To: design team. Subject: kick-off, small toy quadcopter drone with lights.

Our customer is a toy brand that sells through large retail chains and renegotiates prices with them every year. It needs a cheap indoor drone that children can fly at once and that survives their hands. Plan for 200,000 a year. Every gram, part and minute of assembly will come up in those talks.

**Flight**
- Flying mass 50 g. Supply 3.7 V, at most 11 W in a hover with the lights on, for 7 minutes.
- At 3.7 V, full throttle lifts at least 1.5 times the craft's weight.
- It holds its height hands-off, indoors at 25 °C, and obeys the brand's 2.4 GHz handset.
- A blocked propeller stops all motors within half a second.

**Size**
- Within 150 x 150 mm over the turning propellers and 50 mm high, to fit the shelf box.

**Lights**
- Seen from all four sides, with an even glow and no bright dots. Nose and tail must be easy to tell apart.

**Handling**
- One power button, worked by 6 N.
- The battery and the propellers are changed without tools.
- It survives, briefly, a hand's 40 N on top while standing on a table, a thumb's 30 N on a propeller's centre, and 10 N of finger pressure on any light.
- It survives a 100 g crash with the battery still inside.

**Must fit**
- The brand's micro-USB charging cable, which may need 35 N to push in.
- The brand's clip-on propeller guards. At each rotor they need a seat 20 mm above the table, on the side away from the body, with two 1.6 mm holes 4.2 mm apart. The line through the holes lies 5.4 mm outboard of the rotor's axis.

Processes, suppliers and layout are open.

## Design

**What 50 grams and 7 minutes ask for**

I add up the mass first. Mouldings come to about 24 g, four motors 14.4 g, propellers 1.5 g, the cell 11.5 g, boards and small parts 6 g, and wiring nearly 2 g. That is 59 g, over the target, so I size the drive for 59 g. Each rotor must lift 59 / 4 = 14.8 g, or 0.145 N.

The harshest loads come from hands: 40 N on the crown, 30 N on a hub and 35 N on the charging socket. In a 100 g crash the cell pushes with 0.0115 x 981 = 11.3 N, taken as 12 N.

**Propellers as large as the body allows**

For a given lift, ideal power falls as the diameter grows. A 46 mm propeller would need 56 / 46 = 1.22 times the ideal power of a 56 mm one. At the size limit about 63 mm would fit with the motors moved out, but that leaves no room to spare in the box and lengthens the arms. I choose 56 mm, with the motors at x = ±39 and y = ±40. The discs span 134 x 136 mm, and the tips pass the body by about 1.5 mm in plan.

**Direct drive**

A geared motor could be smaller, but it adds gears and bearings at four places. Brushless motors need a three-phase controller each. A brushed coreless motor, 8 x 16 mm, needs only one transistor and a diode.

I estimate that a hover takes 18,900 rpm and 0.74 mN·m; the motor is rated at 0.95. The current is 0.74 / 0.87 + 0.06 = 0.91 A, at about 2.5 V. Four motors then take 9.1 W, the lights 0.8 W and the electronics 0.2 W. With about 1 W for losses in diodes, supply wiring and cell, the total is 11.1 W.

At 3.7 V the rotors reach 25,200 rpm. Lift grows with speed squared: 59 x (25,200 / 18,900)² = 105 g. This takes 1.6 A a motor against 1.2 A rated, so full throttle is for bursts only. A child will not keep to that, and the windings then make (1.6 / 0.91)² = 3.1 times the heat of a hover, so the controller must bring the motors back to 1.2 A after each burst, which isn't in the model yet. It should do this by lowering their voltage and leave the 2 A limit alone, or a blocked motor would never reach that limit and stop the others. At 1.2 A a motor takes about 3.1 V, and blocked it would still draw 3.1 / 0.9 = 3.4 A. How long a burst may last, and whether the ABS pods bear minutes at 1.2 A, with (1.2 / 0.91)² = 1.7 times the heat of a hover, has to come from the heat test.

Each motor stands on a ledge in the lower shell, gripped by four crush ribs. A ring in the upper shell steadies its top, and the roof stops it 0.3 mm above its face. Three roof vents and three low windows let air past. I expect a can temperature near 66 °C, which must be measured.

**Two shells and two sweeping wings**

Four separate arms would mean four more mouldings and joints. Instead each wing runs from the front pod along the flank to the rear pod, and is split with the body into an upper and a lower shell. The hollow arms carry the motor leads. Left and right halves would also work, but their seam would cross the battery opening and the button.

Both shells are injection moulded in ABS, which is light, tough and able to flex in snaps. Walls are mostly 1 mm, with 1.5° of draft on the skin. The upper shell needs no slides; the lower one needs a single slide, for the charging mouth.

A motor fills each pod and leaves no room for a screw, so a moulded loop latches the seam there. Two screws in each arm, 13 and 26 mm from the motor, carry the load. Their upper bosses enter sleeves in the lower shell, which line up the halves.

**Lights that lie in the seam**

Glued lenses would need windows and adhesive. I trap four milky polycarbonate bands between the shells instead: nose, tail and both flanks. Behind them sit flexible strips of addressable LEDs at 2.5 mm pitch. The LEDs lie 2.5 mm behind the band's face, one pitch, so that their cones overlap. Colour marks nose and tail, and a dark visor marks the nose when the lights are off.

A finger's push must not reach the LEDs. Four stops stand 0.1 mm behind each flank band's lower edge. The end bands pass the push through their outer lugs, and the bare strip between two LEDs, to ears in the lower shell.

**The cell in the belly**

A hover draws about 3 A. Seven minutes with 80 % of the charge used asks for 3 x 0.12 / 0.8 = 0.45 Ah. A 450 mAh pouch cell rated at 25C gives 11 A, against a peak of 8.3 A.

A cell pushed in from the tail would collide with the charging socket. It therefore lies in the belly, behind a door that hooks in at the tail and snaps in front. The latch has a flat catch, so a falling cell does not cam it open. A roofed loft over the cell stows its plug, and a foam pad takes up cell thickness.

**A calm place for the sensors**

The flight board carries the receiver, an inertial sensor and a barometer for height hold. Screwed down hard, it would feel every rotor. Four gel grommets of 1 N/mm carry its 4 g, so it rings at √(4000 / 0.004) / 2π = 160 Hz, half the rotors' 315 Hz in a hover. Shoulder screws set the squeeze. An open-cell pad shields the barometer from draughts.

A blocked motor would draw 3.7 / 0.9 = 4.1 A. The controller limits it to 2 A and switches off all four after 0.2 s.

**Button and charging socket**

A separate button cap would be one more part, so a slit in the crown frees a tongue about 0.9 mm thick. It closes a 0.1 mm gap and then the switch's 0.15 mm travel.

The micro-USB socket sits on its own small board at the tail. Two screws share the plug's push, 17.5 N each. Their full thread reaches 2.1 mm into the boss: 17.5 / (1.4 x 2.1) = 6 MPa on average, and about four times that at the boss's mouth, which ABS, yielding near 40 MPa, bears.

**Wires and order of assembly**

Motor leads leave under the end cap, rise through a duct beside the can and are pinched in three notched ribs along the arm. Every lead but the antenna has a plug or socket at one end, so units can be tested first.

1. Motors, charger board, barometer pad and flight board go into the lower shell.
2. The light units drop into their notches and the motors, lights and charger are plugged in.
3. The button lead is plugged in; the upper shell, with visor and button board, snaps on and takes eight screws from below.
4. The propellers are pressed on, and the cell goes in last with its door.

For service the propellers come off first; then the eight screws come out and the four loops are lifted.

**Check against the brief**

- Volume: not shown; shells, door, visor, light bands and propellers are moulded, which suits 200,000 a year, but cavities and assembly time must be worked out. Price: not costed.
- Mass 50 g: missed, at about 59 g. Thinner shells are the first place to look, but the crown load opposes that. The 9 g too many are 9 / 24 = 38 % of all mouldings, more than the shells alone can give, so before release the buyer must answer: may it fly at 59 g? If not, shells, motors and cell must be sized again together. The model still has the 59 g design.
- Size: met, 134 x 136 x 43.3 mm within 150 x 150 x 50.
- 3.7 V: met by the cell. 11 W and 7 minutes: open, with no reserve; 11.1 W, which is 0.1 W too much, and 0.45 x 0.8 x 60 / 3 = 7.2 minutes rest on guessed losses. To be tested; if short, mass or propeller must improve.
- Lift: met by calculation during a burst, 105 / 59 = 1.8 times at 3.7 V. I expect about 1.5 with warm motors and half charge. Once the motors are back at 1.2 A, it is missed: 0.87 x (1.2 - 0.06) / 0.74 = 1.3 times, short of the 1.5 asked for, so before release the buyer must also say whether 1.5 times in bursts is enough.
- Height hold, handset range and motor heat: to be tested.
- Blocked propeller: set to 0.2 s; to be tested. Below 2 x 0.9 = 1.8 V a blocked motor never reaches 2 A, so low throttle needs a lower limit.
- Lights on four sides, nose and tail distinct: met, by four bands and the dark visor; the two colours are still to be set in the controller. Evenness: to be tested.
- Button: about 5 N expected; to be tested.
- Battery without tools: needs only fingers; the latch's force, about 4 N expected, is to be tested. Propellers by hand: about 25 N expected; to be tested.
- 40 N on top: to be tested. The arms give until the door, 2.5 mm up, meets the table. I estimate 36 MPa at the corners of the tail light's notch, too close to ABS's yield to show that it bears this even briefly, and too much as a lasting load. The corners, drawn sharp, need a radius before release.
- 30 N on a hub: the motor's ledge sees 30 / 8.7 mm² = 3.4 MPa, far below the 40 MPa of yield. The dome under it, 0.8 mm thick or less at the leads' duct, is still to be worked out. The motor's own end cap is to be tested.
- 10 N on a light, and the 100 g crash: to be tested.
- Charging cable: full seating is unproven, as the tail stands 1.3 mm past the socket's mouth, all that the plug's grip leaves. To be tried with the brand's cable; the solder joints under 35 N are to be tested.
- Guard seat: met, at 20 mm with the given holes.
- Another weak spot is the visor's side snaps. They are short and strain heavily when fitted, so they are meant to be fitted once. Whether they come through even that uncracked is to be tested. At 1.5 x 1.2 x 0.5 / 4.4² = 4.6 % they pass ABS's yield strain of 2 to 3 %, so they need more length or a lower catch.

design.py (build123d, millimetres) builds the pieces and their assembly, and ends with product, the parts list, where each made piece names the folder of its shop programs. Its other words: bodies: what moves as one, the first standing still; joins: how the copies of a body hold; joints: a tree, each at 0 in the pose drawn; holds_by: the pair that keeps a setting, or hand, or load; followers: pushed along until they touch; cables: drawn only; order: each copy with the way it comes from, and how far; show: about six seconds of the product at work; limbs: a latch, tab or flap that bends as part of its piece; yearly: how many are made in a year; spec: the ratings, loads, sizes and flows of such a product; turn: leaves its place by turning; drives: what moves each axis; balances: it walks, flies, swims or balances. Part 1 of 2:

FILE: design.py
"""Toy quadcopter with light bands. The nose points to -x, the feet stand on z = 0."""

import functools
from bisect import bisect
from itertools import accumulate
from math import copysign, cos, degrees, hypot, pi, radians, sin, sqrt, tan

from build123d import *


# ---- Mouldings
WALL, STOUT_WALL = 1.0, 1.2  # skin; the door's spring, tabs and the pods' roofs
DRAFT = 1.5  # skin
RIB_DRAFT, BOSS_DRAFT = 0.6, 1  # flat and round faces of ribs, bosses and pockets
RIB = 1.0
GAP = 0.1  # tolerance of a moulding
PLAY = 2 * GAP  # what two mouldings need between them
UP, DOWN = 1, -1
STANDING, HANGING = (Align.CENTER, Align.CENTER, Align.MIN), (Align.CENTER, Align.CENTER, Align.MAX)

# ---- Rotors: name, quarter (sign of x, sign of y), blade angle
MOTOR_X, MOTOR_Y = 39, 40
ROTORS = [("front left", -1, -1, -39), ("front right", -1, 1, 47), ("rear right", 1, 1, -40), ("rear left", 1, -1, 35)]
QUARTERS = [(sx, sy) for _, sx, sy, _ in ROTORS]

# ---- Body: an oval in plan, and a quarter oval toward nose, tail and flank; the powers say how full each is
SEAM = 20
HALF_LENGTH, HALF_WIDTH = 37.2, 14.6
PLAN_POWERS = (4.8, 2.2)
DOME = dict(height=23.3, wall=1.3, end_wall=1.1, crown_x=-4, nose=(2.2, 8), tail=(2.7, 5), flank=(2.55, 4))
BELLY = dict(height=17.2, wall=WALL, end_wall=WALL, crown_x=0, nose=(2.7, 6), tail=(2.7, 6), flank=(2.35, 3))
SKIRT = {UP: 13, DOWN: 22}  # each half's skin is drawn on past the seam to this level
OVERRUN = 0.6  # and its rounding starts this far past the seam

# ---- Wings: from pod to pod, straight at 45 degrees and round a bend along the flank
WING_BEND, WING_HALF = 25, 4.8
ARM_ANGLE = 45
BEND_Y = MOTOR_Y - MOTOR_X + WING_BEND / cos(radians(ARM_ANGLE))  # centre of the bend
ARM_LENGTH = MOTOR_X / cos(radians(ARM_ANGLE)) - WING_BEND
WING_LENGTH = ARM_LENGTH + WING_BEND * radians(ARM_ANGLE)
POD_SEAM = 15
# distance from the motor, half width, top, seam, bottom
WING_ROWS = [
    (3, 6.4, 21.7, POD_SEAM, 6.4),
    (7, 5.7, 21.7, POD_SEAM, 7.4),
    (12, 4.6, 21.9, 15.9, 10.3),
    (18, 4.2, 22.2, 17.8, 12.9),
    (24, 4.3, 23.0, 19.5, 14.6),
    (31, WING_HALF, 24.2, SEAM, 15.7),
    (39, WING_HALF, 24.8, SEAM, 16.3),
    (WING_LENGTH, WING_HALF, 25.0, SEAM, 16.5),
]
WING_POWER = {UP: 2.5, DOWN: 2.6}
SEAM_RAMP = (9, 25.5)  # the seam climbs along the arm between these distances from the motor
SHOULDER_BLEND, POD_BLEND = {UP: 2, DOWN: 1}, 1.5

# ---- Pods
POD_R, POD_TOP, POD_BOTTOM = 8, 22.2, 4.9
POD_TOP_ROUND, POD_BOTTOM_ROUND = 2, 2.6
HEEL_R, HEEL_Z, HEEL_ROUND = 4.8, 2.4, 3.4  # the dome under the pod
FOOT_R = 1.85
COLLAR_D, COLLAR_BORE, COLLAR_TOP, COLLAR_BLEND = 6.3, 4.5, 23.5, 1
VENT_D, VENT_R = 1.9, 5.7  # three in the roof
WINDOW_W, WINDOW_TOP, WINDOW_R = 2, 9.6, 5.6  # three low in the wall
LEDGE_Z, LEDGE_R, LEDGE_ROUND = 20, 4.55, 2.2  # seat of a propeller guard
PEG_D, PEG_X, PEG_Y = 1.6, 5.4, 2.1
LOOP_W, LOOP_OPENING, LOOP_TOP, LOOP_BAR, LOOP_BOTTOM = 9, 5.8, 16.3, 11.8, 9.6  # the latch
LOOP_THICK, LOOP_GAP, POD_CATCH = 1, 0.5, 0.3  # the loop stands clear of the cup and tapers to 0.9; 4 N lift it off its ramp
LOOP_ROOT = 15.7  # the gap behind its legs runs up to here, so that they bend over 4 mm
LOOP_FLAT = 8.7  # its outer edges are bevelled this far from the motor

# ---- Motor, coreless type 816, and its socket
MOTOR_D, MOTOR_LENGTH, CAP_D, CAP_LENGTH = 8, 16, 7, 1.8
SHAFT_D, SHAFT_FREE = 1, 5
MOTOR_TOP = POD_TOP - STOUT_WALL - PLAY - GAP
CAN_BOTTOM = MOTOR_TOP - MOTOR_LENGTH + CAP_LENGTH
CRUSH, CRUSH_LENGTH, LEAD_SLOT, RING_DEPTH = 0.05, 2.8, 2, 2.4
DUCT_WALL = 0.8  # what the leads' duct leaves of the dome under the pod; less where it rounds the edge of the end cap
SOCKET_TOP, RING_RIM = CAN_BOTTOM + CRUSH_LENGTH + 2, POD_TOP - STOUT_WALL - RING_DEPTH

# ---- Propeller
PROP_D, PROP_PITCH, BLADE_STEEPEST = 56, 25, 27
BLADE_ROOT_W, BLADE_W, BLADE_WIDEST = 3, 7.9, 16  # in plan; the widest place is at this radius
BLADE_ROOT_Z, BLADE_TIP_Z, BLADE_CAMBER = 26.4, 27.3, 0.55
BLADE_EDGE, BLADE_THICK = 0.55, 0.8  # the melt needs this much
BLADE_STATIONS = (1, 4, 7, 10, 13, 16, 19, 21.5, 23.7, 25.4, 26.6, 27.4, 27.85, 28)
HUB_D, HUB_BOTTOM, HUB_TOP, HUB_DIMPLE = 4.1, 22, 30, 1.1
HUB_PRESS, HUB_LEAD_IN = 0.03, 30  # three lands grip the shaft: about 25 N put the propeller on or pull it off
FLUTE_D, FLUTE_OFFSET = 0.75, 0.22  # the flutes between the lands

# ---- Visor
VISOR_X, VISOR_Z = -30, 24
BROW_X, BROW_LENGTH, BROW_W, BROW_PROUD = -33.6, 4.6, 7, 0.5
BROW_GROOVES, BROW_GROOVE_W = (-32.4, -33.6), 0.4  # they part the brow into slats
TAB_Y, TAB_Z, TAB_HEIGHT, TAB_REACH, TAB_CATCH = 9.8, 28, 3, 4.2, 0.5  # outer face of the snap tabs
TONGUE_TAB_Z, TONGUE_TAB_W = 38.9, 6  # the tab under the crown

# ---- Crown: styling groove and power button
GROOVE = [(-11.2, 0), (-15.6, 3.8), (-14.5, 8), (-13.1, 11.8)]
SLIT, GROOVE_DEPTH = 0.5, 0.25
CROWN = SEAM + DOME["height"]
BUTTON_X, BUTTON_R = -7.8, 2.9
BUTTON_ROOT = -11.2  # so that the tongue bends far enough
TONGUE_HALF = BUTTON_R - SLIT / 2 + 0.02
SIGN_R, SIGN_DEPTH, BUTTON_SWING = 1.75, 0.15, 2.8
TONGUE_UNDERSIDE, TONGUE_STEP = CROWN - 0.9, BUTTON_ROOT + 0.4  # the tongue is thinned from this step on; a press of 5 N strains it by 0.7 %
PLUNGER_X, PLUNGER_D = -6, 1.4
SWITCH_SIZE, SWITCH_BODY, SWITCH_HEIGHT, SWITCH_KEY_D, SWITCH_TRAVEL = 5.2, 0.8, 1.5, 2, 0.15

# ---- Light bands
BAND_H, BAND_THICK = 4, 1.1
END_BAND_X, SIDE_BAND_ANGLE = 21.5, 40
LUG_W, LUG_H, LUG_IN, LUG_PITCHES = 1.2, 6.4, 1.3, 5  # lugs behind the shells' wall; each stands between two LEDs
SIDE_TAB_ANGLES, SIDE_TAB_IN = (36, 45), 1.5
STRIP_IN, STRIP_H, STRIP_THICK = 3, 2.7, 0.3  # LED strips, this far inside the skin
LED_SIZE, LED_HEIGHT, LED_PITCH = 1, 0.5, 2.5  # the LEDs lie one pitch behind the band's face, so that it glows evenly
END_LEDS, SIDE_LEDS = 14, 12
STOP_W, STOP_H, STOP_LEAD_IN, STOP_PITCHES = 2, 1.2, 0.3, (2, 5)  # stops behind a side band's lower edge, below the LEDs and between two of them
EAR_BRACE = 1.5  # the ears behind an end band's lugs are this much deeper at the nose, and reach this far to the loft at the tail
SIDE_R = WING_BEND - WING_HALF

BAY_X, BAY_HALF, BAY_ROUND, BAY_TOP = (-13, 26.5), 11.7, 3.6, 14.6
BULKHEAD_X = BAY_X[1] + RIB / 2
GUARD_X, GUARD_HALF, GUARD_BOTTOM = 25.1, 7, 10.9  # the wall between the cell and the charger board
LOFT_HALF, LOFT_CEILING = 7.5, 18.4  # the roofed room over the cell, for its plug and leads
ROOF_TOP = LOFT_CEILING + WALL
DOOR_BOTTOM, DOOR_TOP, DOOR_WALL, DOOR_ROUND, DOOR_PLAY = 2.5, 10.5, 1.1, 3.2, 0.2
LATCH_W, LATCH_TOP, LATCH_GAP, LATCH_SEAT, LATCH_CATCH = 10, 14.1, 1.2, 5.2, 0.8
LATCH_TIP, NAIL_ROOM = 3.1, 3  # the latch ends flush with the belly, behind a dish for a fingernail
HOOK_W, HOOK_SEAT, HOOK_SEAT_W, HOOK_ROOF, HOOK_REACH = 8, 6.4, 4.4, 7.8, 1
CELL, CELL_X = (35, 20, 9), 6.7  # pouch cell 902033 with its protection board; the tray takes one of 36 x 20.5 x 9.5
CELL_PAD, PAD_ROUND = (20, 8, 3), 0.5  # soft open-cell polyurethane, 20 kPa at 40 %; the cell squeezes it to 2

# ---- Screws, 1.4 mm thread-forming, and their bosses
PILOT_D, CLEAR_D, HEAD_ROOM, BOSS_D = 1, 1.6, 3.1, 3  # the pilot hole at its floor
LONG_SCREW, SHORT_SCREW, TIP_ROOM = 5, 4, 0.55
ARM_SCREWS = [(13, 13.6), (26, 16.6)]  # distance from the motor, level of the head's seat
SPIGOT, FENCE_D = 2.8, 4.8  # the upper boss enters a sleeve, which fences the motor's leads off

# ---- The motor leads' way along an arm
MOTOR_WIRE = 0.6
LEAD_COMBS = [(8, 13), (19.5, 16.4), (28.7, 18)]  # distance from the motor, floor of the notch
NOTCH_W, NOTCH_DEPTH, NOTCH_OFFSET = 2 * MOTOR_WIRE - GAP, 1.6, 1.9  # each notch pinches the pair, below the seam
GUTTER_OFFSET = 2.85  # between sleeve and wall

# ---- Boards
BOARD_T = 0.8
FLIGHT_Z, FLIGHT_HALF, FLIGHT_NOTCH, FLIGHT_NOSE = 22.9, (25.5, 12), (16.2, 7.8), 4
POST_X, POST_Y, POST_D = 13.5, 9, 3.6
DAMPER_D, DAMPER_NECK, DAMPER_BORE = 4.2, 3, 2  # a grommet lies on both faces of the board and in its hole
DAMPER_FLANGE, DAMPER_SQUEEZED = 1.5, 1.25
SHOULDER = BOARD_T + 2 * DAMPER_SQUEEZED  # the screw seats on the post, and so sets the squeeze
BUTTON_BOARD_Z, BUTTON_BOARD, BUTTON_BOSS_Y, BUTTON_LEADS = 37.2, (10, 16.4), 6, [(-3.6, -6.4), (-3.6, -4.6)]
USB_Z, USB_W, USB_H, USB_DEPTH, USB_MOUTH = 10.35, 7.5, 2.5, 5.1, 35.75  # micro-USB B socket; the plug's grip stays 1.3 from its mouth
CHARGER_Z, CHARGER_X, CHARGER_HALF, CHARGER_SCREW = USB_Z + USB_H / 2, (27, 35), 7.8, (29.4, 6)
CHARGER_NOSE = 4.3  # half width of its end
CHARGER_LEADS = [(28.9, -2.9), (28.9, 2.9)]  # their solder tails clear the bulkhead as the board slides into place
ZH_PITCH, ZH_W, ZH_H, ZH_PIN, ZH_HOLE, ZH_OFFSET = 1.5, 3.5, 4.5, 0.5, 0.73, 0.45  # JST ZH socket
PLUG_W, PLUG_H, PLUG_SEAT, PLUG_TIGHT = 2.5, 4.5, 1, 0.02
MOTOR_SOCKETS = [Location((sx * 18.4, sy * 4.4), 90 * sy) for _, sx, sy, _ in ROTORS]
LIGHT_SOCKETS = [Location((23, 0), 90), Location((-23, 0), -90), Location((-7, 9.5), 0), Location((0, -9.5), 180)]  # tail, nose, right, left
BUTTON_SOCKET, CHARGE_SOCKET = Location((-7.5, -9.5), 180), Location((7.5, -9.5), 180)
PIGTAIL_AT, PIGTAIL_HOLE = (8.5, 3), 1  # the cell's socket hangs on a 40 mm pigtail, which comes 20 mm out of the open bay
POWER_AT, POWER_PITCH, POWER_PIN, POWER_BODY = (8, -4), 3, 1, (8, 6.4, 3.6)  # BT2.0 socket, stowed on the cell
POWER_NOSE, POWER_GRIP = 4.5, 5  # lengths of the plug's nose and of its body
BAROMETER_AT, BAROMETER, BAROMETER_PAD = (-6.8, 3.4), (2.5, 2, 0.95), (5, 5, 3.5)  # under the board; the pad stands on the roof of the bay, and the sensor sinks into it
ANTENNA_AT = (-1.6, 7.4)


def lean(height, angle=DRAFT):
    return height * tan(radians(angle))


def oval_points(powers, start, end, count):
    """Points at even steps on the unit oval |x|^p + |y|^q = 1, between two angles."""
    turns = [radians(start + (end - start) * k / 2000) for k in range(2001)]
    fine = [Vector(*(copysign(round(abs(v), 12) ** (2 / p), v) for v, p in zip((cos(t), sin(t)), powers))) for t in turns]
    run = [0, *accumulate((b - a).length for a, b in zip(fine, fine[1:]))]
    spots = [(bisect(run, s := run[-1] * k / count) - 1, s) for k in range(1, count)]
    return [fine[0], *(fine[i] + (fine[i + 1] - fine[i]) * ((s - run[i]) / (run[i + 1] - run[i])) for i, s in spots), fine[-1]]


PLAN_POINTS = oval_points(PLAN_POWERS, 0, 360, 40)[:-1]
ARCH_POINTS = {side: oval_points((power, power), 0, 180, 12) for side, power in WING_POWER.items()}


def plan_wire(x0, x1, half_width, z):
    """The body's outline at one level."""
    points = [Vector((x0 + x1) / 2 + p.X * (x1 - x0) / 2, p.Y * half_width, z) for p in PLAN_POINTS]
    return Wire([Edge.make_spline(points, periodic=True, parameters=list(range(len(points) + 1)))])


@functools.cache
def capsule(side, inset=0.0):
    """Dome (UP) or belly (DOWN), lofted through level outlines; inset moves the skin inward."""
    form = DOME if side == UP else BELLY
    height, crown = form["height"] - inset * form["wall"] / WALL, form["crown_x"]
    length, skirt = HALF_LENGTH - inset * form["end_wall"] / WALL, -abs(SKIRT[side] - SEAM) - inset
    rises = [skirt, skirt / 2, *(height * sin(radians(a)) for a in range(0, 89, 4))]
    outlines = []
    for rise in rises:
        def reach(size, powers):
            return (size - lean(rise)) * (1 - (max(rise, 0) / height) ** powers[1]) ** (1 / powers[0])
        outlines.append(plan_wire(crown - reach(length + crown, form["nose"]), crown + reach(length - crown, form["tail"]),
                                  reach(HALF_WIDTH - inset, form["flank"]), SEAM + side * rise))
    return Solid.make_loft(outlines)


def wing_row(distance):
    """Half width, top, seam and bottom of the wing, on curves through WING_ROWS that never overshoot."""
    rows = WING_ROWS
    rates = [[(v - u) / (b[0] - a[0]) for u, v in zip(a[1:], b[1:])] for a, b in zip(rows, rows[1:])]
    slopes = [rates[0], *([2 * p * q / (p + q) if p * q > 0 else 0 for p, q in zip(a, b)] for a, b in zip(rates, rates[1:])), [0] * 4]
    k = min(max(bisect([r[0] for r in rows], distance) - 1, 0), len(rows) - 2)
    step = rows[k + 1][0] - rows[k][0]
    t = (distance - rows[k][0]) / step
    return [(1 + 2 * t) * (1 - t) ** 2 * a + t * (1 - t) ** 2 * step * p + t * t * (3 - 2 * t) * b + t * t * (t - 1) * step * q
            for a, b, p, q in zip(rows[k][1:], rows[k + 1][1:], slopes[k], slopes[k + 1])]


def wing_plane(along):
    """Upright plane across the right wing; along is measured from the middle of the flank."""
    turn = copysign(min(abs(along) / WING_BEND, radians(ARM_ANGLE)), along)
    heading = Vector(cos(turn), sin(turn))
    origin = Vector(WING_BEND * sin(turn), BEND_Y - WING_BEND * cos(turn)) + heading * (along - WING_BEND * turn)
    return Plane(origin, x_dir=(-heading.Y, heading.X, 0), z_dir=heading)


@functools.cache
def wing(side, inset=0.0):
    """Upper or lower half of the right wing, lofted through arches."""
    reach, steps, arches = WING_LENGTH - WING_ROWS[0][0] - inset, 26, []
    for k in range(steps + 1):
        along = reach * (2 * k / steps - 1)
        distance = WING_LENGTH - abs(along)
        (half, top, seam, bottom), ahead = wing_row(distance), wing_row(distance + 0.1)
        edge, slope = (top, ahead[1] - top) if side == UP else (bottom, ahead[3] - bottom)
        spring = seam - side * OVERRUN
        half, rise = half - inset, abs(edge - spring) - inset * hypot(1, slope / 0.1)
        points = [Vector(p.X * (half - lean(rise) * p.Y), spring + side * rise * p.Y) for p in ARCH_POINTS[side]]
        pace = sum((b - a).length for a, b in zip(points, points[1:])) / (len(points) - 1)
        ways = [Vector(-lean(1), way * side).normalized() * pace for way in (1, -1)]
        hem = SKIRT[side] - side * inset
        feet = [Vector(s * (half + lean(abs(spring - hem))), hem) for s in (-1, 1)]
        arch = Edge.make_spline(points, ways, parameters=list(range(len(points))), scale=False)
        arches.append(wing_plane(along) * Wire([arch, *(Edge.make_line(a, b) for a, b in zip([points[-1], *feet], [*feet, points[0]]))]))
    return Solid.make_loft(arches)


def pod_place(sx, sy):
    """A pod's frame: the motor on z, x pointing outward along the arm."""
    return Location((sx * MOTOR_X, sy * MOTOR_Y, 0), (0, 0, sy * (90 - sx * ARM_ANGLE)))


PODS = [pod_place(sx, sy) for _, sx, sy, _ in ROTORS]


@functools.cache
def pod(side, inset=0.0):
    """Cap (UP) or cup (DOWN) of a motor pod."""
    hem, end = SKIRT[side] - side * inset, (POD_TOP - inset * STOUT_WALL / WALL if side == UP else POD_BOTTOM + inset)
    rim, corner = ((POD_R - inset - lean(side * (z - POD_SEAM)), z) for z in (hem, end))
    with BuildPart() as part:
        with BuildSketch(Plane.XZ) as profile:
            Polygon((0, hem), rim, corner, (0, end), align=None)
            fillet(profile.vertices().sort_by_distance(corner)[0], (POD_TOP_ROUND if side == UP else POD_BOTTOM_ROUND) - inset)
        revolve(axis=Axis.Z)
    return part.part.solid()


@functools.cache
def skin(side, inset=0.0):
    """Body, wings and pods of one half as one solid; the outer skin has blends where they meet."""
    with BuildPart() as part:
        add(capsule(side, inset))
        with PolarLocations(0, 2):
            add(wing(side, inset))
        if not inset:
            fillet([e for e in part.edges(Select.NEW) if abs(e.center().Z - SKIRT[side]) > GAP], SHOULDER_BLEND[side])
        with Locations(*PODS):
            add(pod(side, inset))
        if not inset:
            fillet([e for e in part.edges(Select.NEW) if abs(e.center().Z - SKIRT[side]) > GAP], POD_BLEND)
    return part.part


@functools.cache
def past_seam(side):
    """All that lies on the far side of the seam from that half: the seam is level on the body and falls along the arms."""
    reach = (MOTOR_X + MOTOR_Y) * cos(radians(ARM_ANGLE))
    with BuildPart() as part:
        for level, distance in zip((POD_SEAM, SEAM), SEAM_RAMP):
            with BuildSketch(Plane.XY.offset(level)):
                Rectangle(2 * (reach - distance), 2 * (reach - distance), rotation=ARM_ANGLE)
        loft(ruled=True)
        with Locations((0, 0, POD_SEAM)):
            Box(200, 200, 60, align=HANGING)
        with Locations((0, 0, SEAM)):
            Box(200, 2 * (HALF_WIDTH + 2), 20, align=HANGING)
    if side == UP:
        return part.part
    with BuildPart() as above:
        Box(190, 190, 80, align=STANDING)
        add(part.part, mode=Mode.SUBTRACT)
    return above.part


def block(x, y, z):
    """A plain block between two values on each axis."""
    (x0, x1), (y0, y1), (z0, z1) = sorted(x), sorted(y), sorted(z)
    return Solid.make_box(x1 - x0, y1 - y0, z1 - z0, Plane((x0, y0, z0)))


def rib(x, y, tip, root, corner=0.0):
    """A drafted rib or pocket: x and y give its outline at the level tip, and it grows toward the level root."""
    with BuildPart() as part:
        for level, grown in ((tip, 0), (root, lean(abs(root - tip), RIB_DRAFT))):
            with BuildSketch(Plane((sum(x) / 2, sum(y) / 2, level))):
                sizes = (abs(x[1] - x[0]) + 2 * grown, abs(y[1] - y[0]) + 2 * grown)
                RectangleRounded(*sizes, corner + grown) if corner else Rectangle(*sizes)
        loft(ruled=True)
    return part.part


def boss(diameter, tip, root, at=(0, 0)):
    """A drafted boss or core pin of that diameter at the level tip."""
    plane = Plane((*at, tip), z_dir=(0, 0, copysign(1, root - tip)))
    return Solid.make_cone(diameter / 2, diameter / 2 + lean(abs(root - tip), BOSS_DRAFT), abs(root - tip), plane)


def hole(diameter, z, at=(0, 0)):
    return Solid.make_cylinder(diameter / 2, abs(z[1] - z[0]), Plane((*at, min(z))))


def about(middle, size):
    return middle - size / 2, middle + size / 2


def plan_slab(inset, height):
    """The body's outline at the seam, inset, as a slab about the seam."""
    outline = plan_wire(inset - HALF_LENGTH, HALF_LENGTH - inset, HALF_WIDTH - inset, SEAM - height / 2)
    return Solid.extrude(Face(outline), (0, 0, height))


def plan_y(x, inset):
    """Half width of that outline at x."""
    return (HALF_WIDTH - inset) * (1 - (abs(x) / (HALF_LENGTH - inset)) ** PLAN_POWERS[0]) ** (1 / PLAN_POWERS[1])


def led_runs(count):
    """How far each LED lies from the middle of its strip."""
    return [(k - (count - 1) / 2) * LED_PITCH for k in range(count)]


def on_end_strip(run):
    """A place on the face of the tail's strip, that far along it from the middle; x runs along the strip and y points inward."""
    face = plan_wire(STRIP_IN - HALF_LENGTH, HALF_LENGTH - STRIP_IN, HALF_WIDTH - STRIP_IN, SEAM)
    share = run / face.length % 1
    return Location(Plane(face.position_at(share), x_dir=face.tangent_at(share), z_dir=(0, 0, 1)))


def side_angle(run):
    """The angle that a length along a flank's strip takes up."""
    return degrees(run / (SIDE_R + STRIP_IN))


def side_arc(inside, height, angles):
    """A piece of ring in the right wing's bend, between two depths inside the skin and two angles from the middle."""
    with BuildPart() as part:
        with BuildSketch(Plane((0, BEND_Y, SEAM), x_dir=(sin(radians(angles[0])), -cos(radians(angles[0])), 0),
                               z_dir=(cos(radians(angles[0])), sin(radians(angles[0])), 0))):
            with Locations((SIDE_R + sum(inside) / 2, 0)):
                Rectangle(inside[1] - inside[0], height)
        revolve(axis=Axis((0, BEND_Y, 0), (0, 0, 1)), revolution_arc=angles[1] - angles[0])
    return part.part


@functools.cache
def band_notches():
    """The four gaps in the seam that the diffusers fill."""
    with BuildPart() as part:
        with PolarLocations(0, 2):
            add(block((END_BAND_X, HALF_LENGTH + 2), about(0, 2 * HALF_WIDTH), about(SEAM, BAND_H)))
            add(side_arc((-1, STRIP_IN + STRIP_THICK + GAP), BAND_H, (-SIDE_BAND_ANGLE, SIDE_BAND_ANGLE)))
    return part.part


# ======== Top shell

def ledge():
    """The scalloped recess on a pod's outboard shoulder."""
    with BuildPart() as part:
        with BuildSketch(Plane.XY.offset(LEDGE_Z)):
            with Locations((PEG_X, PEG_Y), (PEG_X, -PEG_Y)):
                Circle(LEDGE_ROUND)
            with Locations((PEG_X, 0)):
                Rectangle(POD_R / 2, 2 * (PEG_Y + LEDGE_ROUND), align=(Align.MIN, Align.CENTER))
                Rectangle(2 * LEDGE_ROUND, 2 * PEG_Y)
            Circle(LEDGE_R, mode=Mode.SUBTRACT)
        extrude(amount=COLLAR_TOP - LEDGE_Z)
    return part.part


def ledge_pad():
    """The wall under that recess, and the ring that holds the top of the motor."""
    with BuildPart() as part:
        add(block((PEG_X - LEDGE_ROUND - RIB, POD_R), about(0, 2 * (PEG_Y + LEDGE_ROUND + RIB)), (RING_RIM, POD_TOP)))
        add(boss(MOTOR_D + 2 * RIB + 2 * GAP, RING_RIM, POD_TOP))
        with Locations(Plane((0, 0, RING_RIM), z_dir=(0, 0, -1))):
            CounterSinkHole(MOTOR_D / 2 + 0.02, MOTOR_D / 2 + 0.35, 2 * RING_DEPTH, 90)
    return part.part


def collar():
    """The ring round a propeller's hub, which blends into the pod's roof."""
    radius, foot = COLLAR_D / 2, COLLAR_D / 2 + COLLAR_BLEND
    with BuildPart() as part:
        with BuildSketch(Plane.XZ):
            with BuildLine():
                Polyline((foot, POD_TOP - GAP / 2), (foot, POD_TOP - WALL / 2), (0, POD_TOP - WALL / 2), (0, COLLAR_TOP), (radius, COLLAR_TOP))
                RadiusArc((radius, COLLAR_TOP), (foot, POD_TOP - GAP / 2), -1.6 * COLLAR_BLEND)
            make_face()
        revolve(axis=Axis.Z)
    return part.part


def pod_vents():
    return [boss(VENT_D, RING_RIM, COLLAR_TOP, at) for at in ((-VENT_R, 0), (0, VENT_R), (0, -VENT_R))]


def latch_loop():
    """The U that hangs from a pod's cap."""
    inner, outer, slope = POD_R + LOOP_GAP, POD_R + LOOP_GAP + LOOP_THICK, lean(POD_SEAM - LOOP_BOTTOM, RIB_DRAFT)
    with BuildPart() as part:
        with BuildSketch(Plane.XZ) as profile:
            Polygon((POD_R - WALL / 2, POD_SEAM), (POD_R + GAP / 2, POD_SEAM), (POD_R + GAP / 2 + lean(LOOP_ROOT - POD_SEAM), LOOP_ROOT), (inner, LOOP_ROOT),
                    (inner + slope, LOOP_BOTTOM), (outer - slope, LOOP_BOTTOM), (outer, POD_SEAM),
                    (outer - lean(LOOP_TOP - POD_SEAM), LOOP_TOP), (POD_R - WALL / 2, LOOP_TOP + WALL), align=None)
            fillet([v for v in profile.vertices() if abs(v.Y - LOOP_ROOT) < 1e-6], 0.2)
        revolve(axis=Axis.Z)
        with BuildSketch(Plane.YZ) as outline:
            with Locations((0, LOOP_BOTTOM)):
                Trapezoid(LOOP_W, 2 * (POD_SEAM - LOOP_BOTTOM), 90 + RIB_DRAFT, align=(Align.CENTER, Align.MIN))
            fillet(outline.vertices().group_by(Axis.Y)[0], 1.4)
        extrude(amount=2 * POD_R, mode=Mode.INTERSECT)
        add(rib(about(0, 2 * LOOP_FLAT), about(0, 2 * LOOP_FLAT), LOOP_BOTTOM, POD_TOP), rotation=(0, 0, ARM_ANGLE), mode=Mode.INTERSECT)
        add(block((0, 2 * POD_R), about(0, LOOP_OPENING), (LOOP_BAR, POD_TOP)), mode=Mode.SUBTRACT)
    return part.part


def visor_opening():
    return rib((-2 * HALF_LENGTH, VISOR_X), about(0, 4 * HALF_WIDTH), VISOR_Z, CROWN + 2)


def crown_groove():
    """The V-shaped styling groove across the crown."""
    points = [*((x, -y) for x, y in GROOVE[:0:-1]), *GROOVE]
    with BuildPart() as part:
        with BuildSketch(Plane.XY.offset(TAB_Z)):
            with BuildLine():
                FilletPolyline(*points, radius=1.2)
            trace(line_width=SLIT)
        extrude(amount=CROWN)
        add(capsule(UP, GROOVE_DEPTH), mode=Mode.SUBTRACT)
    return part.part


def button_slit():
    """The U that frees the button's tongue."""
    with BuildPart() as part:
        with BuildSketch(Plane.XY.offset(CROWN - 2 * WALL)):
            with BuildLine():
                for s in (1, -1):
                    Line((BUTTON_ROOT, s * BUTTON_R), (BUTTON_X, s * BUTTON_R))
                CenterArc((BUTTON_X, 0), BUTTON_R, -90, 180)
            trace(line_width=SLIT)
            with Locations((BUTTON_ROOT, BUTTON_R), (BUTTON_ROOT, -BUTTON_R)):
                Circle(SLIT / 2)
        extrude(amount=3 * WALL)
    return part.part


def tongue_relief():
    """The tongue is thinned from inside, so that a finger bends it; its root and the groove in front of it keep the full wall."""
    tip, low = BUTTON_X + BUTTON_R + SLIT, TONGUE_UNDERSIDE - 2 * WALL
    with BuildPart() as part:
        with BuildSketch(Plane.XZ):
            Polygon((TONGUE_STEP - 2 * WALL, low), (tip, low), (tip, TONGUE_UNDERSIDE), (TONGUE_STEP, TONGUE_UNDERSIDE), align=None)
        extrude(amount=BUTTON_R, both=True)
    return part.part


def power_sign():
    with BuildPart() as part:
        with BuildSketch(Plane((BUTTON_X, 0, CROWN - SIGN_DEPTH))):
            Circle(SIGN_R + SLIT / 2)
            Circle(SIGN_R - SLIT / 2, mode=Mode.SUBTRACT)
            Rectangle(2 * SIGN_R, 3 * SLIT, align=(Align.MIN, Align.CENTER), mode=Mode.SUBTRACT)
            with Locations((SIGN_R / 2 - SLIT / 2, 0)):
                SlotOverall(SIGN_R + SLIT, SLIT)
        extrude(amount=WALL)
    return part.part


BUTTON_BOARD_TOP = BUTTON_BOARD_Z + BOARD_T
PLUNGER_TIP = BUTTON_BOARD_TOP + SWITCH_HEIGHT + GAP


@functools.cache
def make_top_shell():
    """Dome, arm tops and pod caps."""
    with BuildPart() as room:
        add(skin(UP, WALL))
        add(past_seam(UP))
        add(tongue_relief())
        with BuildPart(mode=Mode.SUBTRACT):  # what stands in the room
            add(boss(PLUNGER_D, PLUNGER_TIP, CROWN, (PLUNGER_X, 0)))
            for s in (1, -1):
                add(boss(BOSS_D, BUTTON_BOARD_TOP, CROWN, (PLUNGER_X, s * BUTTON_BOSS_Y)))
                add(rib((VISOR_X + TAB_REACH - RIB, VISOR_X + TAB_REACH), (s * (TAB_Y + GAP), s * HALF_WIDTH), TAB_Z - WALL, CROWN))  # the visor's tabs catch here
            with Locations(*PODS):
                add(ledge_pad())
                for distance, seat in ARM_SCREWS:
                    add(boss(BOSS_D, seat + WALL, CROWN, (-distance, 0)))
    with BuildPart() as part:
        add(skin(UP))
        add(room.part, mode=Mode.SUBTRACT)
        with Locations(*PODS):
            add(latch_loop())
            add(collar())
        with BuildPart(mode=Mode.SUBTRACT):
            add(band_notches())
            add(visor_opening())
            add(button_slit())
            add(power_sign())
            for s in (1, -1):
                add(boss(PILOT_D, BUTTON_BOARD_Z + SHORT_SCREW + TIP_ROOM, BUTTON_BOARD_TOP, (PLUNGER_X, s * BUTTON_BOSS_Y)))
            with Locations(*PODS):
                add(ledge())
                add(hole(COLLAR_BORE, (LEDGE_Z, COLLAR_TOP)))
                add(pod_vents())
                for s in (1, -1):
                    add(hole(PEG_D, (LEDGE_Z - 2 * WALL, LEDGE_Z), (PEG_X, s * PEG_Y)))
                for distance, seat in ARM_SCREWS:
                    add(boss(PILOT_D, wing_row(distance)[1] - STOUT_WALL, seat, (-distance, 0)))
        add(crown_groove(), mode=Mode.SUBTRACT)
    return part.part


# ======== Lower shell

def heel():
    """The dome and the stub foot under a pod."""
    top = POD_BOTTOM + WALL / 2
    with BuildPart() as part:
        with BuildSketch(Plane.XZ) as profile:
            with BuildLine():
                Polyline((HEEL_R, top), (0, top), (0, 0), (FOOT_R - lean(HEEL_Z), 0), (FOOT_R, HEEL_Z))
                RadiusArc((FOOT_R, HEEL_Z), (HEEL_R, top), -HEEL_ROUND)
            make_face()
            fillet(profile.vertices().sort_by_distance((FOOT_R, 0))[0], 1.5)
        revolve(axis=Axis.Z)
    return part.part


def motor_socket():
    """The sleeve round a motor and its two tie ribs."""
    with BuildPart() as part:
        add(boss(MOTOR_D + 2 * RIB, SOCKET_TOP, POD_BOTTOM))
        for angle in (45, -45):
            add(rib((MOTOR_D / 2, POD_R), about(0, RIB), SOCKET_TOP - WALL, POD_BOTTOM), rotation=(0, 0, angle))
    return part.part


def lead_duct():
    """The leads leave the face of the motor's end cap; this duct takes them under it and up beside the can."""
    floor = (FOOT_R - WALL / 2, HEEL_Z + DUCT_WALL)
    bend, rim = (CAP_D / 2 + MOTOR_WIRE + GAP / 2, POD_BOTTOM + GAP), (MOTOR_D / 2 + MOTOR_WIRE + GAP, POD_BOTTOM + WALL + GAP)
    with BuildPart() as part:
        with BuildSketch(Plane.XZ):
            with BuildLine():
                Polyline(bend, rim, (0, rim[1]), (0, floor[1]), floor)
                RadiusArc(floor, bend, DUCT_WALL - HEEL_ROUND)
            make_face()
        revolve(axis=Axis.Z)
        add(rib((-POD_R, 0), about(0, LEAD_SLOT - 2 * GAP), HEEL_Z, SOCKET_TOP), mode=Mode.INTERSECT)
    return part.part


def motor_seat():
    """The bore with four crush ribs, the well for the motor's end cap, and the slot and duct for its leads."""
    bore, well, floor = MOTOR_D / 2 + GAP / 2, CAP_D / 2 + GAP, HEEL_Z + WALL + GAP
    with BuildPart() as part:
        with BuildSketch(Plane.XZ):
            Polygon((0, WALL), (FOOT_R - WALL, WALL), (FOOT_R - WALL + GAP, floor), (well - WALL, floor + GAP), (well - GAP / 2, floor + WALL + GAP),
                    (well, CAN_BOTTOM), (bore, CAN_BOTTOM), (bore + lean(CRUSH_LENGTH, BOSS_DRAFT), CAN_BOTTOM + CRUSH_LENGTH),
                    (bore + 0.3, SOCKET_TOP), (0, SOCKET_TOP), align=None)
        revolve(axis=Axis.Z)
        with BuildPart(mode=Mode.SUBTRACT):
            with Locations((0, 0, CAN_BOTTOM)), PolarLocations(MOTOR_D / 2 - CRUSH + RIB / 2, 4, start_angle=45):
                Cylinder(RIB / 2, CRUSH_LENGTH, align=STANDING)
                with Locations((0, 0, CRUSH_LENGTH)):
                    Cone(RIB / 2, RIB / 4, WALL, align=STANDING)
        add(rib((-MOTOR_D / 2 - 2 * RIB, -well / 2), about(0, LEAD_SLOT), POD_BOTTOM + WALL, SOCKET_TOP))
        add(lead_duct())
    return part.part


def lead_comb(distance, floor, y):
    """A rib across an arm, with a notch at y that the motor's leads are pressed into."""
    with BuildPart() as part:
        add(rib(about(-distance, RIB), about(0, 2 * WING_HALF + WALL), floor + NOTCH_DEPTH, 0))
        add(rib(about(-distance, 2 * RIB), about(y, NOTCH_W), floor, SEAM + WALL), mode=Mode.SUBTRACT)
    return part.part


def spigot_bore(floor):
    """The bore of a sleeve that takes a boss of the top shell, with its lead-in."""
    radius, mouth = BOSS_D / 2 + GAP, floor + SPIGOT
    with BuildPart() as part:
        with BuildSketch(Plane.XZ):
            Polygon((0, floor), (radius, floor), (radius + lean(SPIGOT, BOSS_DRAFT), mouth - 0.4), (radius + 0.3, mouth), (0, mouth), align=None)
        revolve(axis=Axis.Z)
    return part.part


def latch_ramp():
    """The ramp on a pod's cup that the loop snaps over."""
    nose, foot = POD_R + LOOP_GAP + POD_CATCH, LOOP_BAR + PLAY
    with BuildPart() as part:
        with BuildSketch(Plane.XZ):
            Polygon((POD_R - WALL / 2, foot), (nose, foot), (nose, foot + 0.3), (POD_R - GAP, POD_SEAM - GAP), (POD_R - WALL / 2, POD_SEAM - GAP), align=None)
        revolve(axis=Axis.Z)
        add(block((0, 2 * POD_R), about(0, LOOP_OPENING - 3 * GAP), (0, POD_TOP)), mode=Mode.INTERSECT)
    return part.part


def ramp_slots():
    """Two slots behind the loop's legs let the ramp give way, so that it shares the bending with the loop."""
    first = LOOP_OPENING / 2 + PLAY
    return [rib((WINDOW_R - PLAY, POD_R + GAP), (s * first, s * (first + RIB)), LOOP_BOTTOM + PLAY, POD_SEAM + WALL) for s in (1, -1)]


def pod_windows():
    """Three arches, open downward, that let air past the motor."""
    with BuildPart() as part:
        for angle in (0, 90, -90):
            with BuildSketch(Plane.YZ.rotated((0, 0, angle)).offset(WINDOW_R)) as arch:
                Trapezoid(WINDOW_W + 2 * lean(WINDOW_TOP, RIB_DRAFT), WINDOW_TOP, 90 - RIB_DRAFT, align=(Align.CENTER, Align.MIN))
                fillet(arch.vertices().group_by(Axis.Y)[-1], 0.45 * WINDOW_W)
            extrude(amount=POD_R - WINDOW_R + GAP)
    return part.part


DOOR_X = (BAY_X[0] + DOOR_PLAY, BAY_X[1] - DOOR_PLAY)
LATCH_X = DOOR_X[0] - LATCH_GAP - STOUT_WALL  # outer face of the door's spring leg


def battery_bay():
    """The opening in the belly with the room and the loft behind it, the well of the door's latch, and the two roofed ends of the hook's slot."""
    latch = about(0, LATCH_W + 2 * DOOR_PLAY)
    with BuildPart() as part:
        add(rib(BAY_X, about(0, 2 * BAY_HALF), BAY_TOP, 0, BAY_ROUND))
        add(rib((GUARD_X, BULKHEAD_X + WALL), about(0, 2 * GUARD_HALF), GUARD_BOTTOM, ROOF_TOP), mode=Mode.SUBTRACT)
        add(rib((BAY_X[0] + GAP, GUARD_X - PLAY), about(0, 2 * LOFT_HALF), LOFT_CEILING, BAY_TOP - WALL, 1))
        add(rib((LATCH_X - GAP / 2, BAY_X[0] + WALL), latch, BAY_TOP, 0))
        add(rib((LATCH_X - NAIL_ROOM, LATCH_X + WALL), about(0, LATCH_W), LATCH_SEAT - WALL, 0, 1))
        for s in (1, -1):
            add(rib((BAY_X[1] - WALL, BAY_X[1] + HOOK_REACH + PLAY), (s * (HOOK_SEAT_W / 2 - GAP), s * (HOOK_W / 2 + DOOR_PLAY)), HOOK_ROOF, 0))
    return part.part


def screw_wells():
    """Counterbores for the heads of one arm's screws."""
    return [boss(HEAD_ROOM, seat, 0, (-distance, 0)) for distance, seat in ARM_SCREWS]


def band_stops():
    """The stops that take a finger's push on the side bands, so that none of it reaches their strips."""
    face = -(SIDE_R + BAND_THICK + GAP)
    with BuildPart() as stop:
        add(rib(about(0, STOP_W), (face - STOUT_WALL, face), SEAM - BAND_H / 2 + STOP_H, BAY_TOP))
        chamfer(stop.edges().group_by(Axis.Z)[-1].sort_by(Axis.Y)[-1], STOP_LEAD_IN)
    return [Rot(0, 0, turn) * Location((0, BEND_Y), s * side_angle(k * LED_PITCH)) * stop.part for turn in (0, 180) for s in (1, -1) for k in STOP_PITCHES]


def usb_mouth(reach=HALF_LENGTH + 1):
    with BuildPart() as part:
        with BuildSketch(Plane.YZ.offset(CHARGER_X[1] - WALL)):
            with Locations((0, USB_Z)):
                RectangleRounded(USB_W + 0.4, USB_H + 0.4, 0.5)
        extrude(amount=reach - CHARGER_X[1] + WALL, taper=-DRAFT)
    return part.part


POST_TOP = FLIGHT_Z - DAMPER_SQUEEZED
POSTS = [(sx * POST_X, sy * POST_Y) for sx, sy in QUARTERS]
CHARGER_SCREWS = [(CHARGER_SCREW[0], s * CHARGER_SCREW[1]) for s in (1, -1)]


@functools.cache
def make_lower_shell():
    """Belly, arm troughs and pod cups, with the roofed battery bay."""
    behind = STRIP_IN + STRIP_THICK + GAP
    bridge_end = BEND_Y - sqrt((SIDE_R + behind + WALL / 2) ** 2 - (POST_X - RIB / 2) ** 2)
    end_ear = plan_y(BULKHEAD_X + RIB / 2, behind)
    with BuildPart() as room:
        add(skin(DOWN, WALL))
        add(past_seam(DOWN))
        with BuildPart(mode=Mode.SUBTRACT):  # what stands in the room
            add(rib((-POST_X, GUARD_X + WALL), about(0, 2 * (LOFT_HALF + WALL)), ROOF_TOP, GUARD_BOTTOM - WALL, 1.5))  # the loft, and the wall behind the cell
            add(block((GUARD_X, BULKHEAD_X), about(0, 2 * LOFT_HALF), (GUARD_BOTTOM - WALL, CHARGER_Z)))  # joins that wall to the bulkhead
            for s in (1, -1):
                add(rib(about(s * POST_X, RIB), about(0, 2 * bridge_end), ROOF_TOP, 0))  # bridges; they end clear of the side bands' strips
            add(rib(about(BULKHEAD_X, RIB), about(0, 2 * HALF_WIDTH), CHARGER_Z, 0))  # the bulkhead under the charger board
            add(band_stops())
            for sx, sy in QUARTERS:  # ears that back the end bands
                along, across = (EAR_BRACE, 0) if sx > 0 else (0, EAR_BRACE)
                add(rib(about(sx * BULKHEAD_X, RIB), (sy * (CHARGER_HALF + 2 * GAP), sy * HALF_WIDTH), SEAM - LUG_H / 2 - GAP, 0))
                add(rib(about(sx * (BULKHEAD_X - along / 2), RIB + along), (sy * (CHARGER_HALF + 3 * GAP - across), sy * end_ear), SEAM + WALL, 0))
            for at in POSTS:
                add(boss(POST_D, POST_TOP, 0, at))
            for x, y in CHARGER_SCREWS:
                add(rib((BAY_X[1] + GAP, x + BOSS_D / 2), about(y, BOSS_D), CHARGER_Z, 0, 1.4))
            add(rib((LATCH_X - NAIL_ROOM - WALL, LATCH_X + GAP), about(0, LATCH_W + 2 * WALL), LATCH_SEAT, 0))  # the door's latch rests here
            with Locations(*PODS):
                add(motor_socket())
                for distance, seat in ARM_SCREWS:
                    add(rib(about(-distance, HEAD_ROOM + 2 * RIB), about(0, 2 * WING_HALF + WALL), seat + WALL, 0))
                    add(boss(FENCE_D, seat + WALL + SPIGOT, seat, (-distance, 0)))
            for place, (sx, sy) in zip(PODS, QUARTERS):
                with Locations(place):
                    add([lead_comb(distance, floor, -sx * sy * NOTCH_OFFSET) for distance, floor in LEAD_COMBS])
    with BuildPart() as part:
        add(skin(DOWN))
        add(room.part, mode=Mode.SUBTRACT)
        with Locations(*PODS):
            add(heel())
            add(latch_ramp())
        with BuildPart(mode=Mode.SUBTRACT):
            add(band_notches())
            add(band_stops(), mode=Mode.SUBTRACT)  # the notches leave the stops, the ears and the loft standing
            add(block(about(0, 2 * (BULKHEAD_X + RIB)), about(0, 2 * (end_ear + GAP)), about(SEAM, BAND_H)), mode=Mode.SUBTRACT)
            add(battery_bay())
            add(rib((BAY_X[1], BULKHEAD_X + WALL), about(0, HOOK_SEAT_W), HOOK_SEAT, CHARGER_Z + WALL))  # the middle of the door's hook lies here
            add(rib(about(PIGTAIL_AT[0], POWER_BODY[2] + WALL), about(PIGTAIL_AT[1], POWER_BODY[1] + WALL), LOFT_CEILING, FLIGHT_Z, 1))  # passes the cell's socket
            add(usb_mouth())
            add(rib((CHARGER_SCREW[0], CHARGER_X[1] + PLAY), about(0, 2 * (CHARGER_NOSE + PLAY)), CHARGER_Z, SEAM))  # room for the charger board's end
            for at in POSTS:
                add(boss(PILOT_D, POST_TOP - SHORT_SCREW - TIP_ROOM, POST_TOP, at))
            for at in CHARGER_SCREWS:
                add(boss(PILOT_D, CHARGER_Z + BOARD_T - SHORT_SCREW - TIP_ROOM, CHARGER_Z, at))
            with Locations(*PODS):
                add(motor_seat())
                add(pod_windows())
                add(ramp_slots())
                add(screw_wells())
                for distance, seat in ARM_SCREWS:
                    add(hole(CLEAR_D, (seat, seat + WALL), (-distance, 0)))
                    add(Pos(-distance, 0) * spigot_bore(seat + WALL))
    return part.part


# ======== Visor, diffusers and door

def visor_front():
    """What lies in front of the visor's joint."""
    return rib((-2 * HALF_LENGTH, VISOR_X - lean(CROWN - VISOR_Z, RIB_DRAFT) - GAP / 2), about(0, 4 * HALF_WIDTH), CROWN, VISOR_Z + GAP / 2)


@functools.cache
def make_visor():
    """The dark nose panel. Its three tabs reach back into the top shell."""
    hook, inner = VISOR_X + TAB_REACH + PLAY, TAB_Y - STOUT_WALL
    with BuildPart() as brow:
        with BuildSketch(Plane((BROW_X, 0, TAB_Z))):
            RectangleRounded(BROW_LENGTH, BROW_W, 1.2)
            with Locations(*((x - BROW_X, 0) for x in BROW_GROOVES)):
                Rectangle(BROW_GROOVE_W, 2 * BROW_W, mode=Mode.SUBTRACT)
        extrude(amount=CROWN)
        add(capsule(UP, -BROW_PROUD), mode=Mode.INTERSECT)
    with BuildPart() as room:
        add(capsule(UP, WALL))
        for s in (1, -1):  # roots of the tabs
            add(rib((-HALF_LENGTH, VISOR_X), (s * (inner + lean(TAB_HEIGHT)), s * HALF_WIDTH), TAB_Z, CROWN), mode=Mode.SUBTRACT)
        add(block((-HALF_LENGTH, VISOR_X), about(0, TONGUE_TAB_W), (TONGUE_TAB_Z - STOUT_WALL, CROWN)), mode=Mode.SUBTRACT)
    with BuildPart() as part:
        add(capsule(UP))
        add(brow.part)
        add(room.part, mode=Mode.SUBTRACT)
        add(visor_front(), mode=Mode.INTERSECT)
        with BuildSketch(Plane.XY.offset(TAB_Z)):
            Polygon((VISOR_X - WALL, inner), (hook + 2, inner), (hook + 2, TAB_Y - 0.3), (hook + 0.3, TAB_Y + GAP + TAB_CATCH), (hook, TAB_Y + GAP + TAB_CATCH),
                    (hook, TAB_Y), (VISOR_X - WALL, TAB_Y), align=None)
            mirror(about=Plane.XZ)
        extrude(amount=TAB_HEIGHT)
        add(block((VISOR_X - WALL, VISOR_X + 2), about(0, TONGUE_TAB_W), (TONGUE_TAB_Z - STOUT_WALL, TONGUE_TAB_Z)))
    return part.part


@functools.cache
def make_end_diffuser():
    """The band round the tail or the nose. Three lugs stand behind the shells' wall and carry the strip."""
    height, start = BAND_H - PLAY, END_BAND_X + GAP
    with BuildPart() as lugs:
        add(plan_slab(LUG_IN, LUG_H))
        add(plan_slab(BAND_THICK / 2, height - 2 * GAP))
        add(plan_slab(STRIP_IN, 2 * LUG_H), mode=Mode.SUBTRACT)
        with BuildSketch():
            with Locations(*(Pos(0, 0, -SEAM) * on_end_strip(k * LUG_PITCHES * LED_PITCH) for k in (-1, 0, 1))):
                Rectangle(LUG_W, 2 * STRIP_IN)
        extrude(amount=CROWN, mode=Mode.INTERSECT)
    with BuildPart() as part:
        add(plan_slab(0, height))
        add(plan_slab(BAND_THICK, BAND_H), mode=Mode.SUBTRACT)
        split(bisect_by=Plane.YZ.offset(start))
        add(lugs.part)
    return part.part


@functools.cache
def make_side_diffuser():
    """The band in a wing's bend. Its ends step in behind the shells' wall and carry the strip."""
    end, (first, last) = SIDE_BAND_ANGLE - 0.35, SIDE_TAB_ANGLES
    with BuildPart() as part:
        add(side_arc((0, BAND_THICK), BAND_H - PLAY, (-end, end)))
        add(side_arc((BAND_THICK, STRIP_IN), STRIP_H, about(0, side_angle(LUG_W))))
        for s in (1, -1):
            add(side_arc((BAND_THICK, SIDE_TAB_IN), STRIP_H, sorted((s * first, s * end))))
            add(side_arc((SIDE_TAB_IN, STRIP_IN), STRIP_H, sorted((s * first, s * last))))
    return part.part


def door_tray(inset=0.0, top=DOOR_TOP):
    """The door's tray as a solid; inset gives the room in it."""
    with BuildPart() as part:
        with BuildSketch(Plane((sum(DOOR_X) / 2, 0, top))):
            RectangleRounded(DOOR_X[1] - DOOR_X[0] - 2 * inset, 2 * (BAY_HALF - GAP - inset), BAY_ROUND - inset)
        extrude(amount=DOOR_BOTTOM + inset - top, taper=RIB_DRAFT)
        fillet(part.edges().group_by(Axis.Z)[0], DOOR_ROUND - inset)
    return part.part

@functools.cache
def make_battery_door():
    """A tray that hooks in at the tail and latches in front with a U-shaped spring, which opens at about 4 N."""
    (root, back), leg, arch = DOOR_X, DOOR_X[0] - LATCH_GAP, LATCH_TOP - STOUT_WALL
    barb, catch = LATCH_X - GAP / 2 - lean(BAY_TOP - LATCH_SEAT, RIB_DRAFT) - LATCH_CATCH, LATCH_SEAT + GAP / 2
    with BuildPart() as part:
        add(door_tray())
        add(door_tray(DOOR_WALL), mode=Mode.SUBTRACT)
        with BuildSketch(Plane.XZ) as spring:
            Polygon((root + WALL / 2, DOOR_TOP), (root + WALL / 2, DOOR_BOTTOM + DOOR_ROUND), (root + STOUT_WALL + GAP, DOOR_BOTTOM + WALL + WALL / 2),
                    (root + STOUT_WALL - GAP / 2, LATCH_TOP), (LATCH_X + GAP, LATCH_TOP),
                    (LATCH_X, LATCH_SEAT + 2.8), (barb, catch + 0.3), (barb, catch), (LATCH_X, catch), (LATCH_X + GAP / 4, LATCH_TIP),
                    (leg, LATCH_TIP), (leg + GAP, arch), (root - GAP / 2, arch), (root, DOOR_TOP), align=None)
            fillet([v for v in spring.vertices() if v.Y == LATCH_TOP], 1.4)
            fillet([v for v in spring.vertices() if abs(v.Y - arch) < 1e-6], 0.5)
        extrude(amount=LATCH_W / 2, both=True)
        with BuildSketch(Plane.XZ):  # the stop that the spring's tab meets
            Polygon((root + GAP / 2, DOOR_BOTTOM + DOOR_ROUND), (root + GAP, DOOR_BOTTOM), (root + DOOR_ROUND, DOOR_BOTTOM),
                    (root + DOOR_ROUND, DOOR_BOTTOM + WALL / 2), (root + WALL, DOOR_BOTTOM + 2 * WALL), align=None)
        extrude(amount=STOUT_WALL / 2, both=True)
        with BuildSketch(Plane.XZ):  # the hook
            Polygon((back - WALL / 2, HOOK_SEAT + GAP / 2), (BAY_X[1] + HOOK_REACH, HOOK_SEAT + GAP / 2), (BAY_X[1] + HOOK_REACH, HOOK_SEAT + WALL),
                    (back + GAP, HOOK_SEAT + WALL), (back + GAP / 2, DOOR_TOP), (back - WALL / 2, DOOR_TOP), align=None)
        extrude(amount=HOOK_W / 2, both=True)
    return part.part



def blade_line(radius):
    """Trailing edge, middle and leading edge of the blade's mean line at that radius, as (y, z)."""
    if radius < BLADE_WIDEST:
        half = (BLADE_ROOT_W + (BLADE_W - BLADE_ROOT_W) * sin(pi / 2 * (radius - BLADE_STATIONS[0]) / (BLADE_WIDEST - BLADE_STATIONS[0]))) / 2
    else:
        half = BLADE_W / 2 * sqrt(1 - ((radius - BLADE_WIDEST) / (PROP_D / 2 - BLADE_WIDEST + 0.03)) ** 2)
    slope = min(PROP_PITCH / (2 * pi * radius), tan(radians(BLADE_STEEPEST)))
    level = BLADE_ROOT_Z + (BLADE_TIP_Z - BLADE_ROOT_Z) * radius / (PROP_D / 2)
    camber = BLADE_CAMBER * (2 * half / BLADE_W) ** 2
    return (-half, level - half * slope - camber), (0, level), (half, level + half * slope - camber)


def blade():
    sections = []
    for radius in BLADE_STATIONS:
        line = blade_line(radius)
        belly = BLADE_EDGE + (BLADE_THICK - BLADE_EDGE) * min(1, line[2][0] / 2)
        upper, lower = ([Vector(radius, y, z + s * t / 2) for (y, z), t in zip(line, (BLADE_EDGE, belly, BLADE_EDGE))] for s in (1, -1))
        sections.append(Wire([Edge.make_spline(upper, parameters=[0, 1, 2]), Edge.make_line(upper[2], lower[2]),
                              Edge.make_spline(lower[::-1], parameters=[0, 1, 2]), Edge.make_line(lower[0], upper[0])]))
    return Solid.make_loft(sections)


@functools.cache
def make_propeller_b():
    """Turns anticlockwise, seen from above."""
    bore = MOTOR_TOP + SHAFT_FREE - HUB_BOTTOM
    with BuildPart() as part:
        with Locations((0, 0, HUB_BOTTOM)):
            Cone(HUB_D / 2 - lean(HUB_TOP - HUB_BOTTOM, RIB_DRAFT), HUB_D / 2, HUB_TOP - HUB_BOTTOM, align=STANDING)
        fillet(part.edges().sort_by(Axis.Z)[-1], (HUB_D - HUB_DIMPLE) / 2 - GAP)
        with PolarLocations(0, 2):
            add(blade())
        with Locations((0, 0, HUB_TOP)):
            Hole(HUB_DIMPLE / 2, 0.15)
        with Locations(Plane((0, 0, HUB_BOTTOM), z_dir=(0, 0, -1))):
            CounterSinkHole((SHAFT_D - HUB_PRESS) / 2, SHAFT_D / 2 + 0.3, bore, HUB_LEAD_IN)
            with PolarLocations(FLUTE_OFFSET, 3):
                Hole(FLUTE_D / 2, bore)
    return part.part


@functools.cache
def make_propeller_a():
    """Turns clockwise."""
    with BuildPart() as part:
        add(make_propeller_b())
        mirror(about=Plane.XZ, mode=Mode.REPLACE)
    return part.part


# ======== Boards and pads

def zh_pins(ways):
    return [((k - (ways - 1) / 2) * ZH_PITCH, ZH_OFFSET) for k in range(ways)]


ZH_SOCKETS = [*((place, 2) for place in MOTOR_SOCKETS), *((place, 3) for place in LIGHT_SOCKETS), (BUTTON_SOCKET, 2), (CHARGE_SOCKET, 2)]
PIGTAIL_HOLES = [(PIGTAIL_AT[0], PIGTAIL_AT[1] + s * POWER_PITCH / 2) for s in (-1, 1)]
LEAD_HOLE = 0.6
FLIGHT_CORNER = [(FLIGHT_HALF[0], FLIGHT_NOSE), (FLIGHT_HALF[0] + FLIGHT_NOSE - FLIGHT_NOTCH[1], FLIGHT_NOTCH[1]),
                 (FLIGHT_NOTCH[0] + 1, FLIGHT_NOTCH[1]), (FLIGHT_NOTCH[0], FLIGHT_NOTCH[1] + 1), (FLIGHT_NOTCH[0], FLIGHT_HALF[1])]
FLIGHT_OUTLINE = [(sx * x, sy * y) for sx, sy in ((1, 1), (-1, 1), (-1, -1), (1, -1)) for x, y in FLIGHT_CORNER[::sx * sy]]
CHARGER_OUTLINE = [(x, s * y) for s in (-1, 1) for x, y in [(CHARGER_X[0], CHARGER_HALF), (CHARGER_SCREW[0] + 1.8, CHARGER_HALF), (CHARGER_X[1], CHARGER_NOSE)][::-s]]
BUTTON_OUTLINE = [(sx * BUTTON_BOARD[0] / 2, sy * BUTTON_BOARD[1] / 2) for sx, sy in ((1, 1), (-1, 1), (-1, -1), (1, -1))]
BUTTON_SCREWS = [(0, s * BUTTON_BOSS_Y) for s in (1, -1)]


def bare_board(outline, holes):
    with BuildPart() as part:
        with BuildSketch():
            Polygon(*outline, align=None)
            for diameter, places in holes:
                with Locations(*places):
                    Circle(diameter / 2, mode=Mode.SUBTRACT)
        extrude(amount=BOARD_T)
    return part.part


def make_flight_board():
    pins = [(place * Pos(pin)).position for place, ways in ZH_SOCKETS for pin in zh_pins(ways)]
    return bare_board(FLIGHT_OUTLINE, [(DAMPER_NECK, POSTS), (ZH_HOLE, pins), (PIGTAIL_HOLE, PIGTAIL_HOLES), (LEAD_HOLE, [ANTENNA_AT])])


def make_button_board():
    return bare_board(BUTTON_OUTLINE, [(CLEAR_D, BUTTON_SCREWS), (LEAD_HOLE, BUTTON_LEADS)])


def make_charger_board():
    return bare_board(CHARGER_OUTLINE, [(CLEAR_D, CHARGER_SCREWS), (LEAD_HOLE, CHARGER_LEADS)])


def foam_pad(length, width, thickness):
    with BuildPart() as part:
        with BuildSketch():
            RectangleRounded(length, width, PAD_ROUND)
        extrude(amount=thickness)
    return part.part


def make_cell_pad():
    return foam_pad(*CELL_PAD)


def make_barometer_pad():
    return foam_pad(*BAROMETER_PAD)


# ======== Bought parts

def make_motor():
    """Can and end cap; the can's face is at z = 0."""
    with BuildPart() as part:
        Cylinder(MOTOR_D / 2, MOTOR_LENGTH - CAP_LENGTH, align=HANGING)
        fillet(part.edges().sort_by(Axis.Z)[-1], 0.4)
        Cylinder(CAP_D / 2, MOTOR_LENGTH, align=HANGING)
        chamfer(part.edges().sort_by(Axis.Z)[0], 0.5)
        Hole(SHAFT_D / 2 + 0.02, MOTOR_LENGTH - CAP_LENGTH)
    return part.part


def make_motor_shaft():
    with BuildPart() as part:
        with Locations((0, 0, SHAFT_FREE)):
            Cylinder(SHAFT_D / 2, SHAFT_FREE + MOTOR_LENGTH - CAP_LENGTH - GAP / 2, align=HANGING)
        chamfer(part.edges().sort_by(Axis.Z)[-1], 0.1)
    return part.part


def make_cell():
    with BuildPart() as part:
        Box(*CELL, align=STANDING)
        fillet(part.edges(), 1.6)
    return part.part
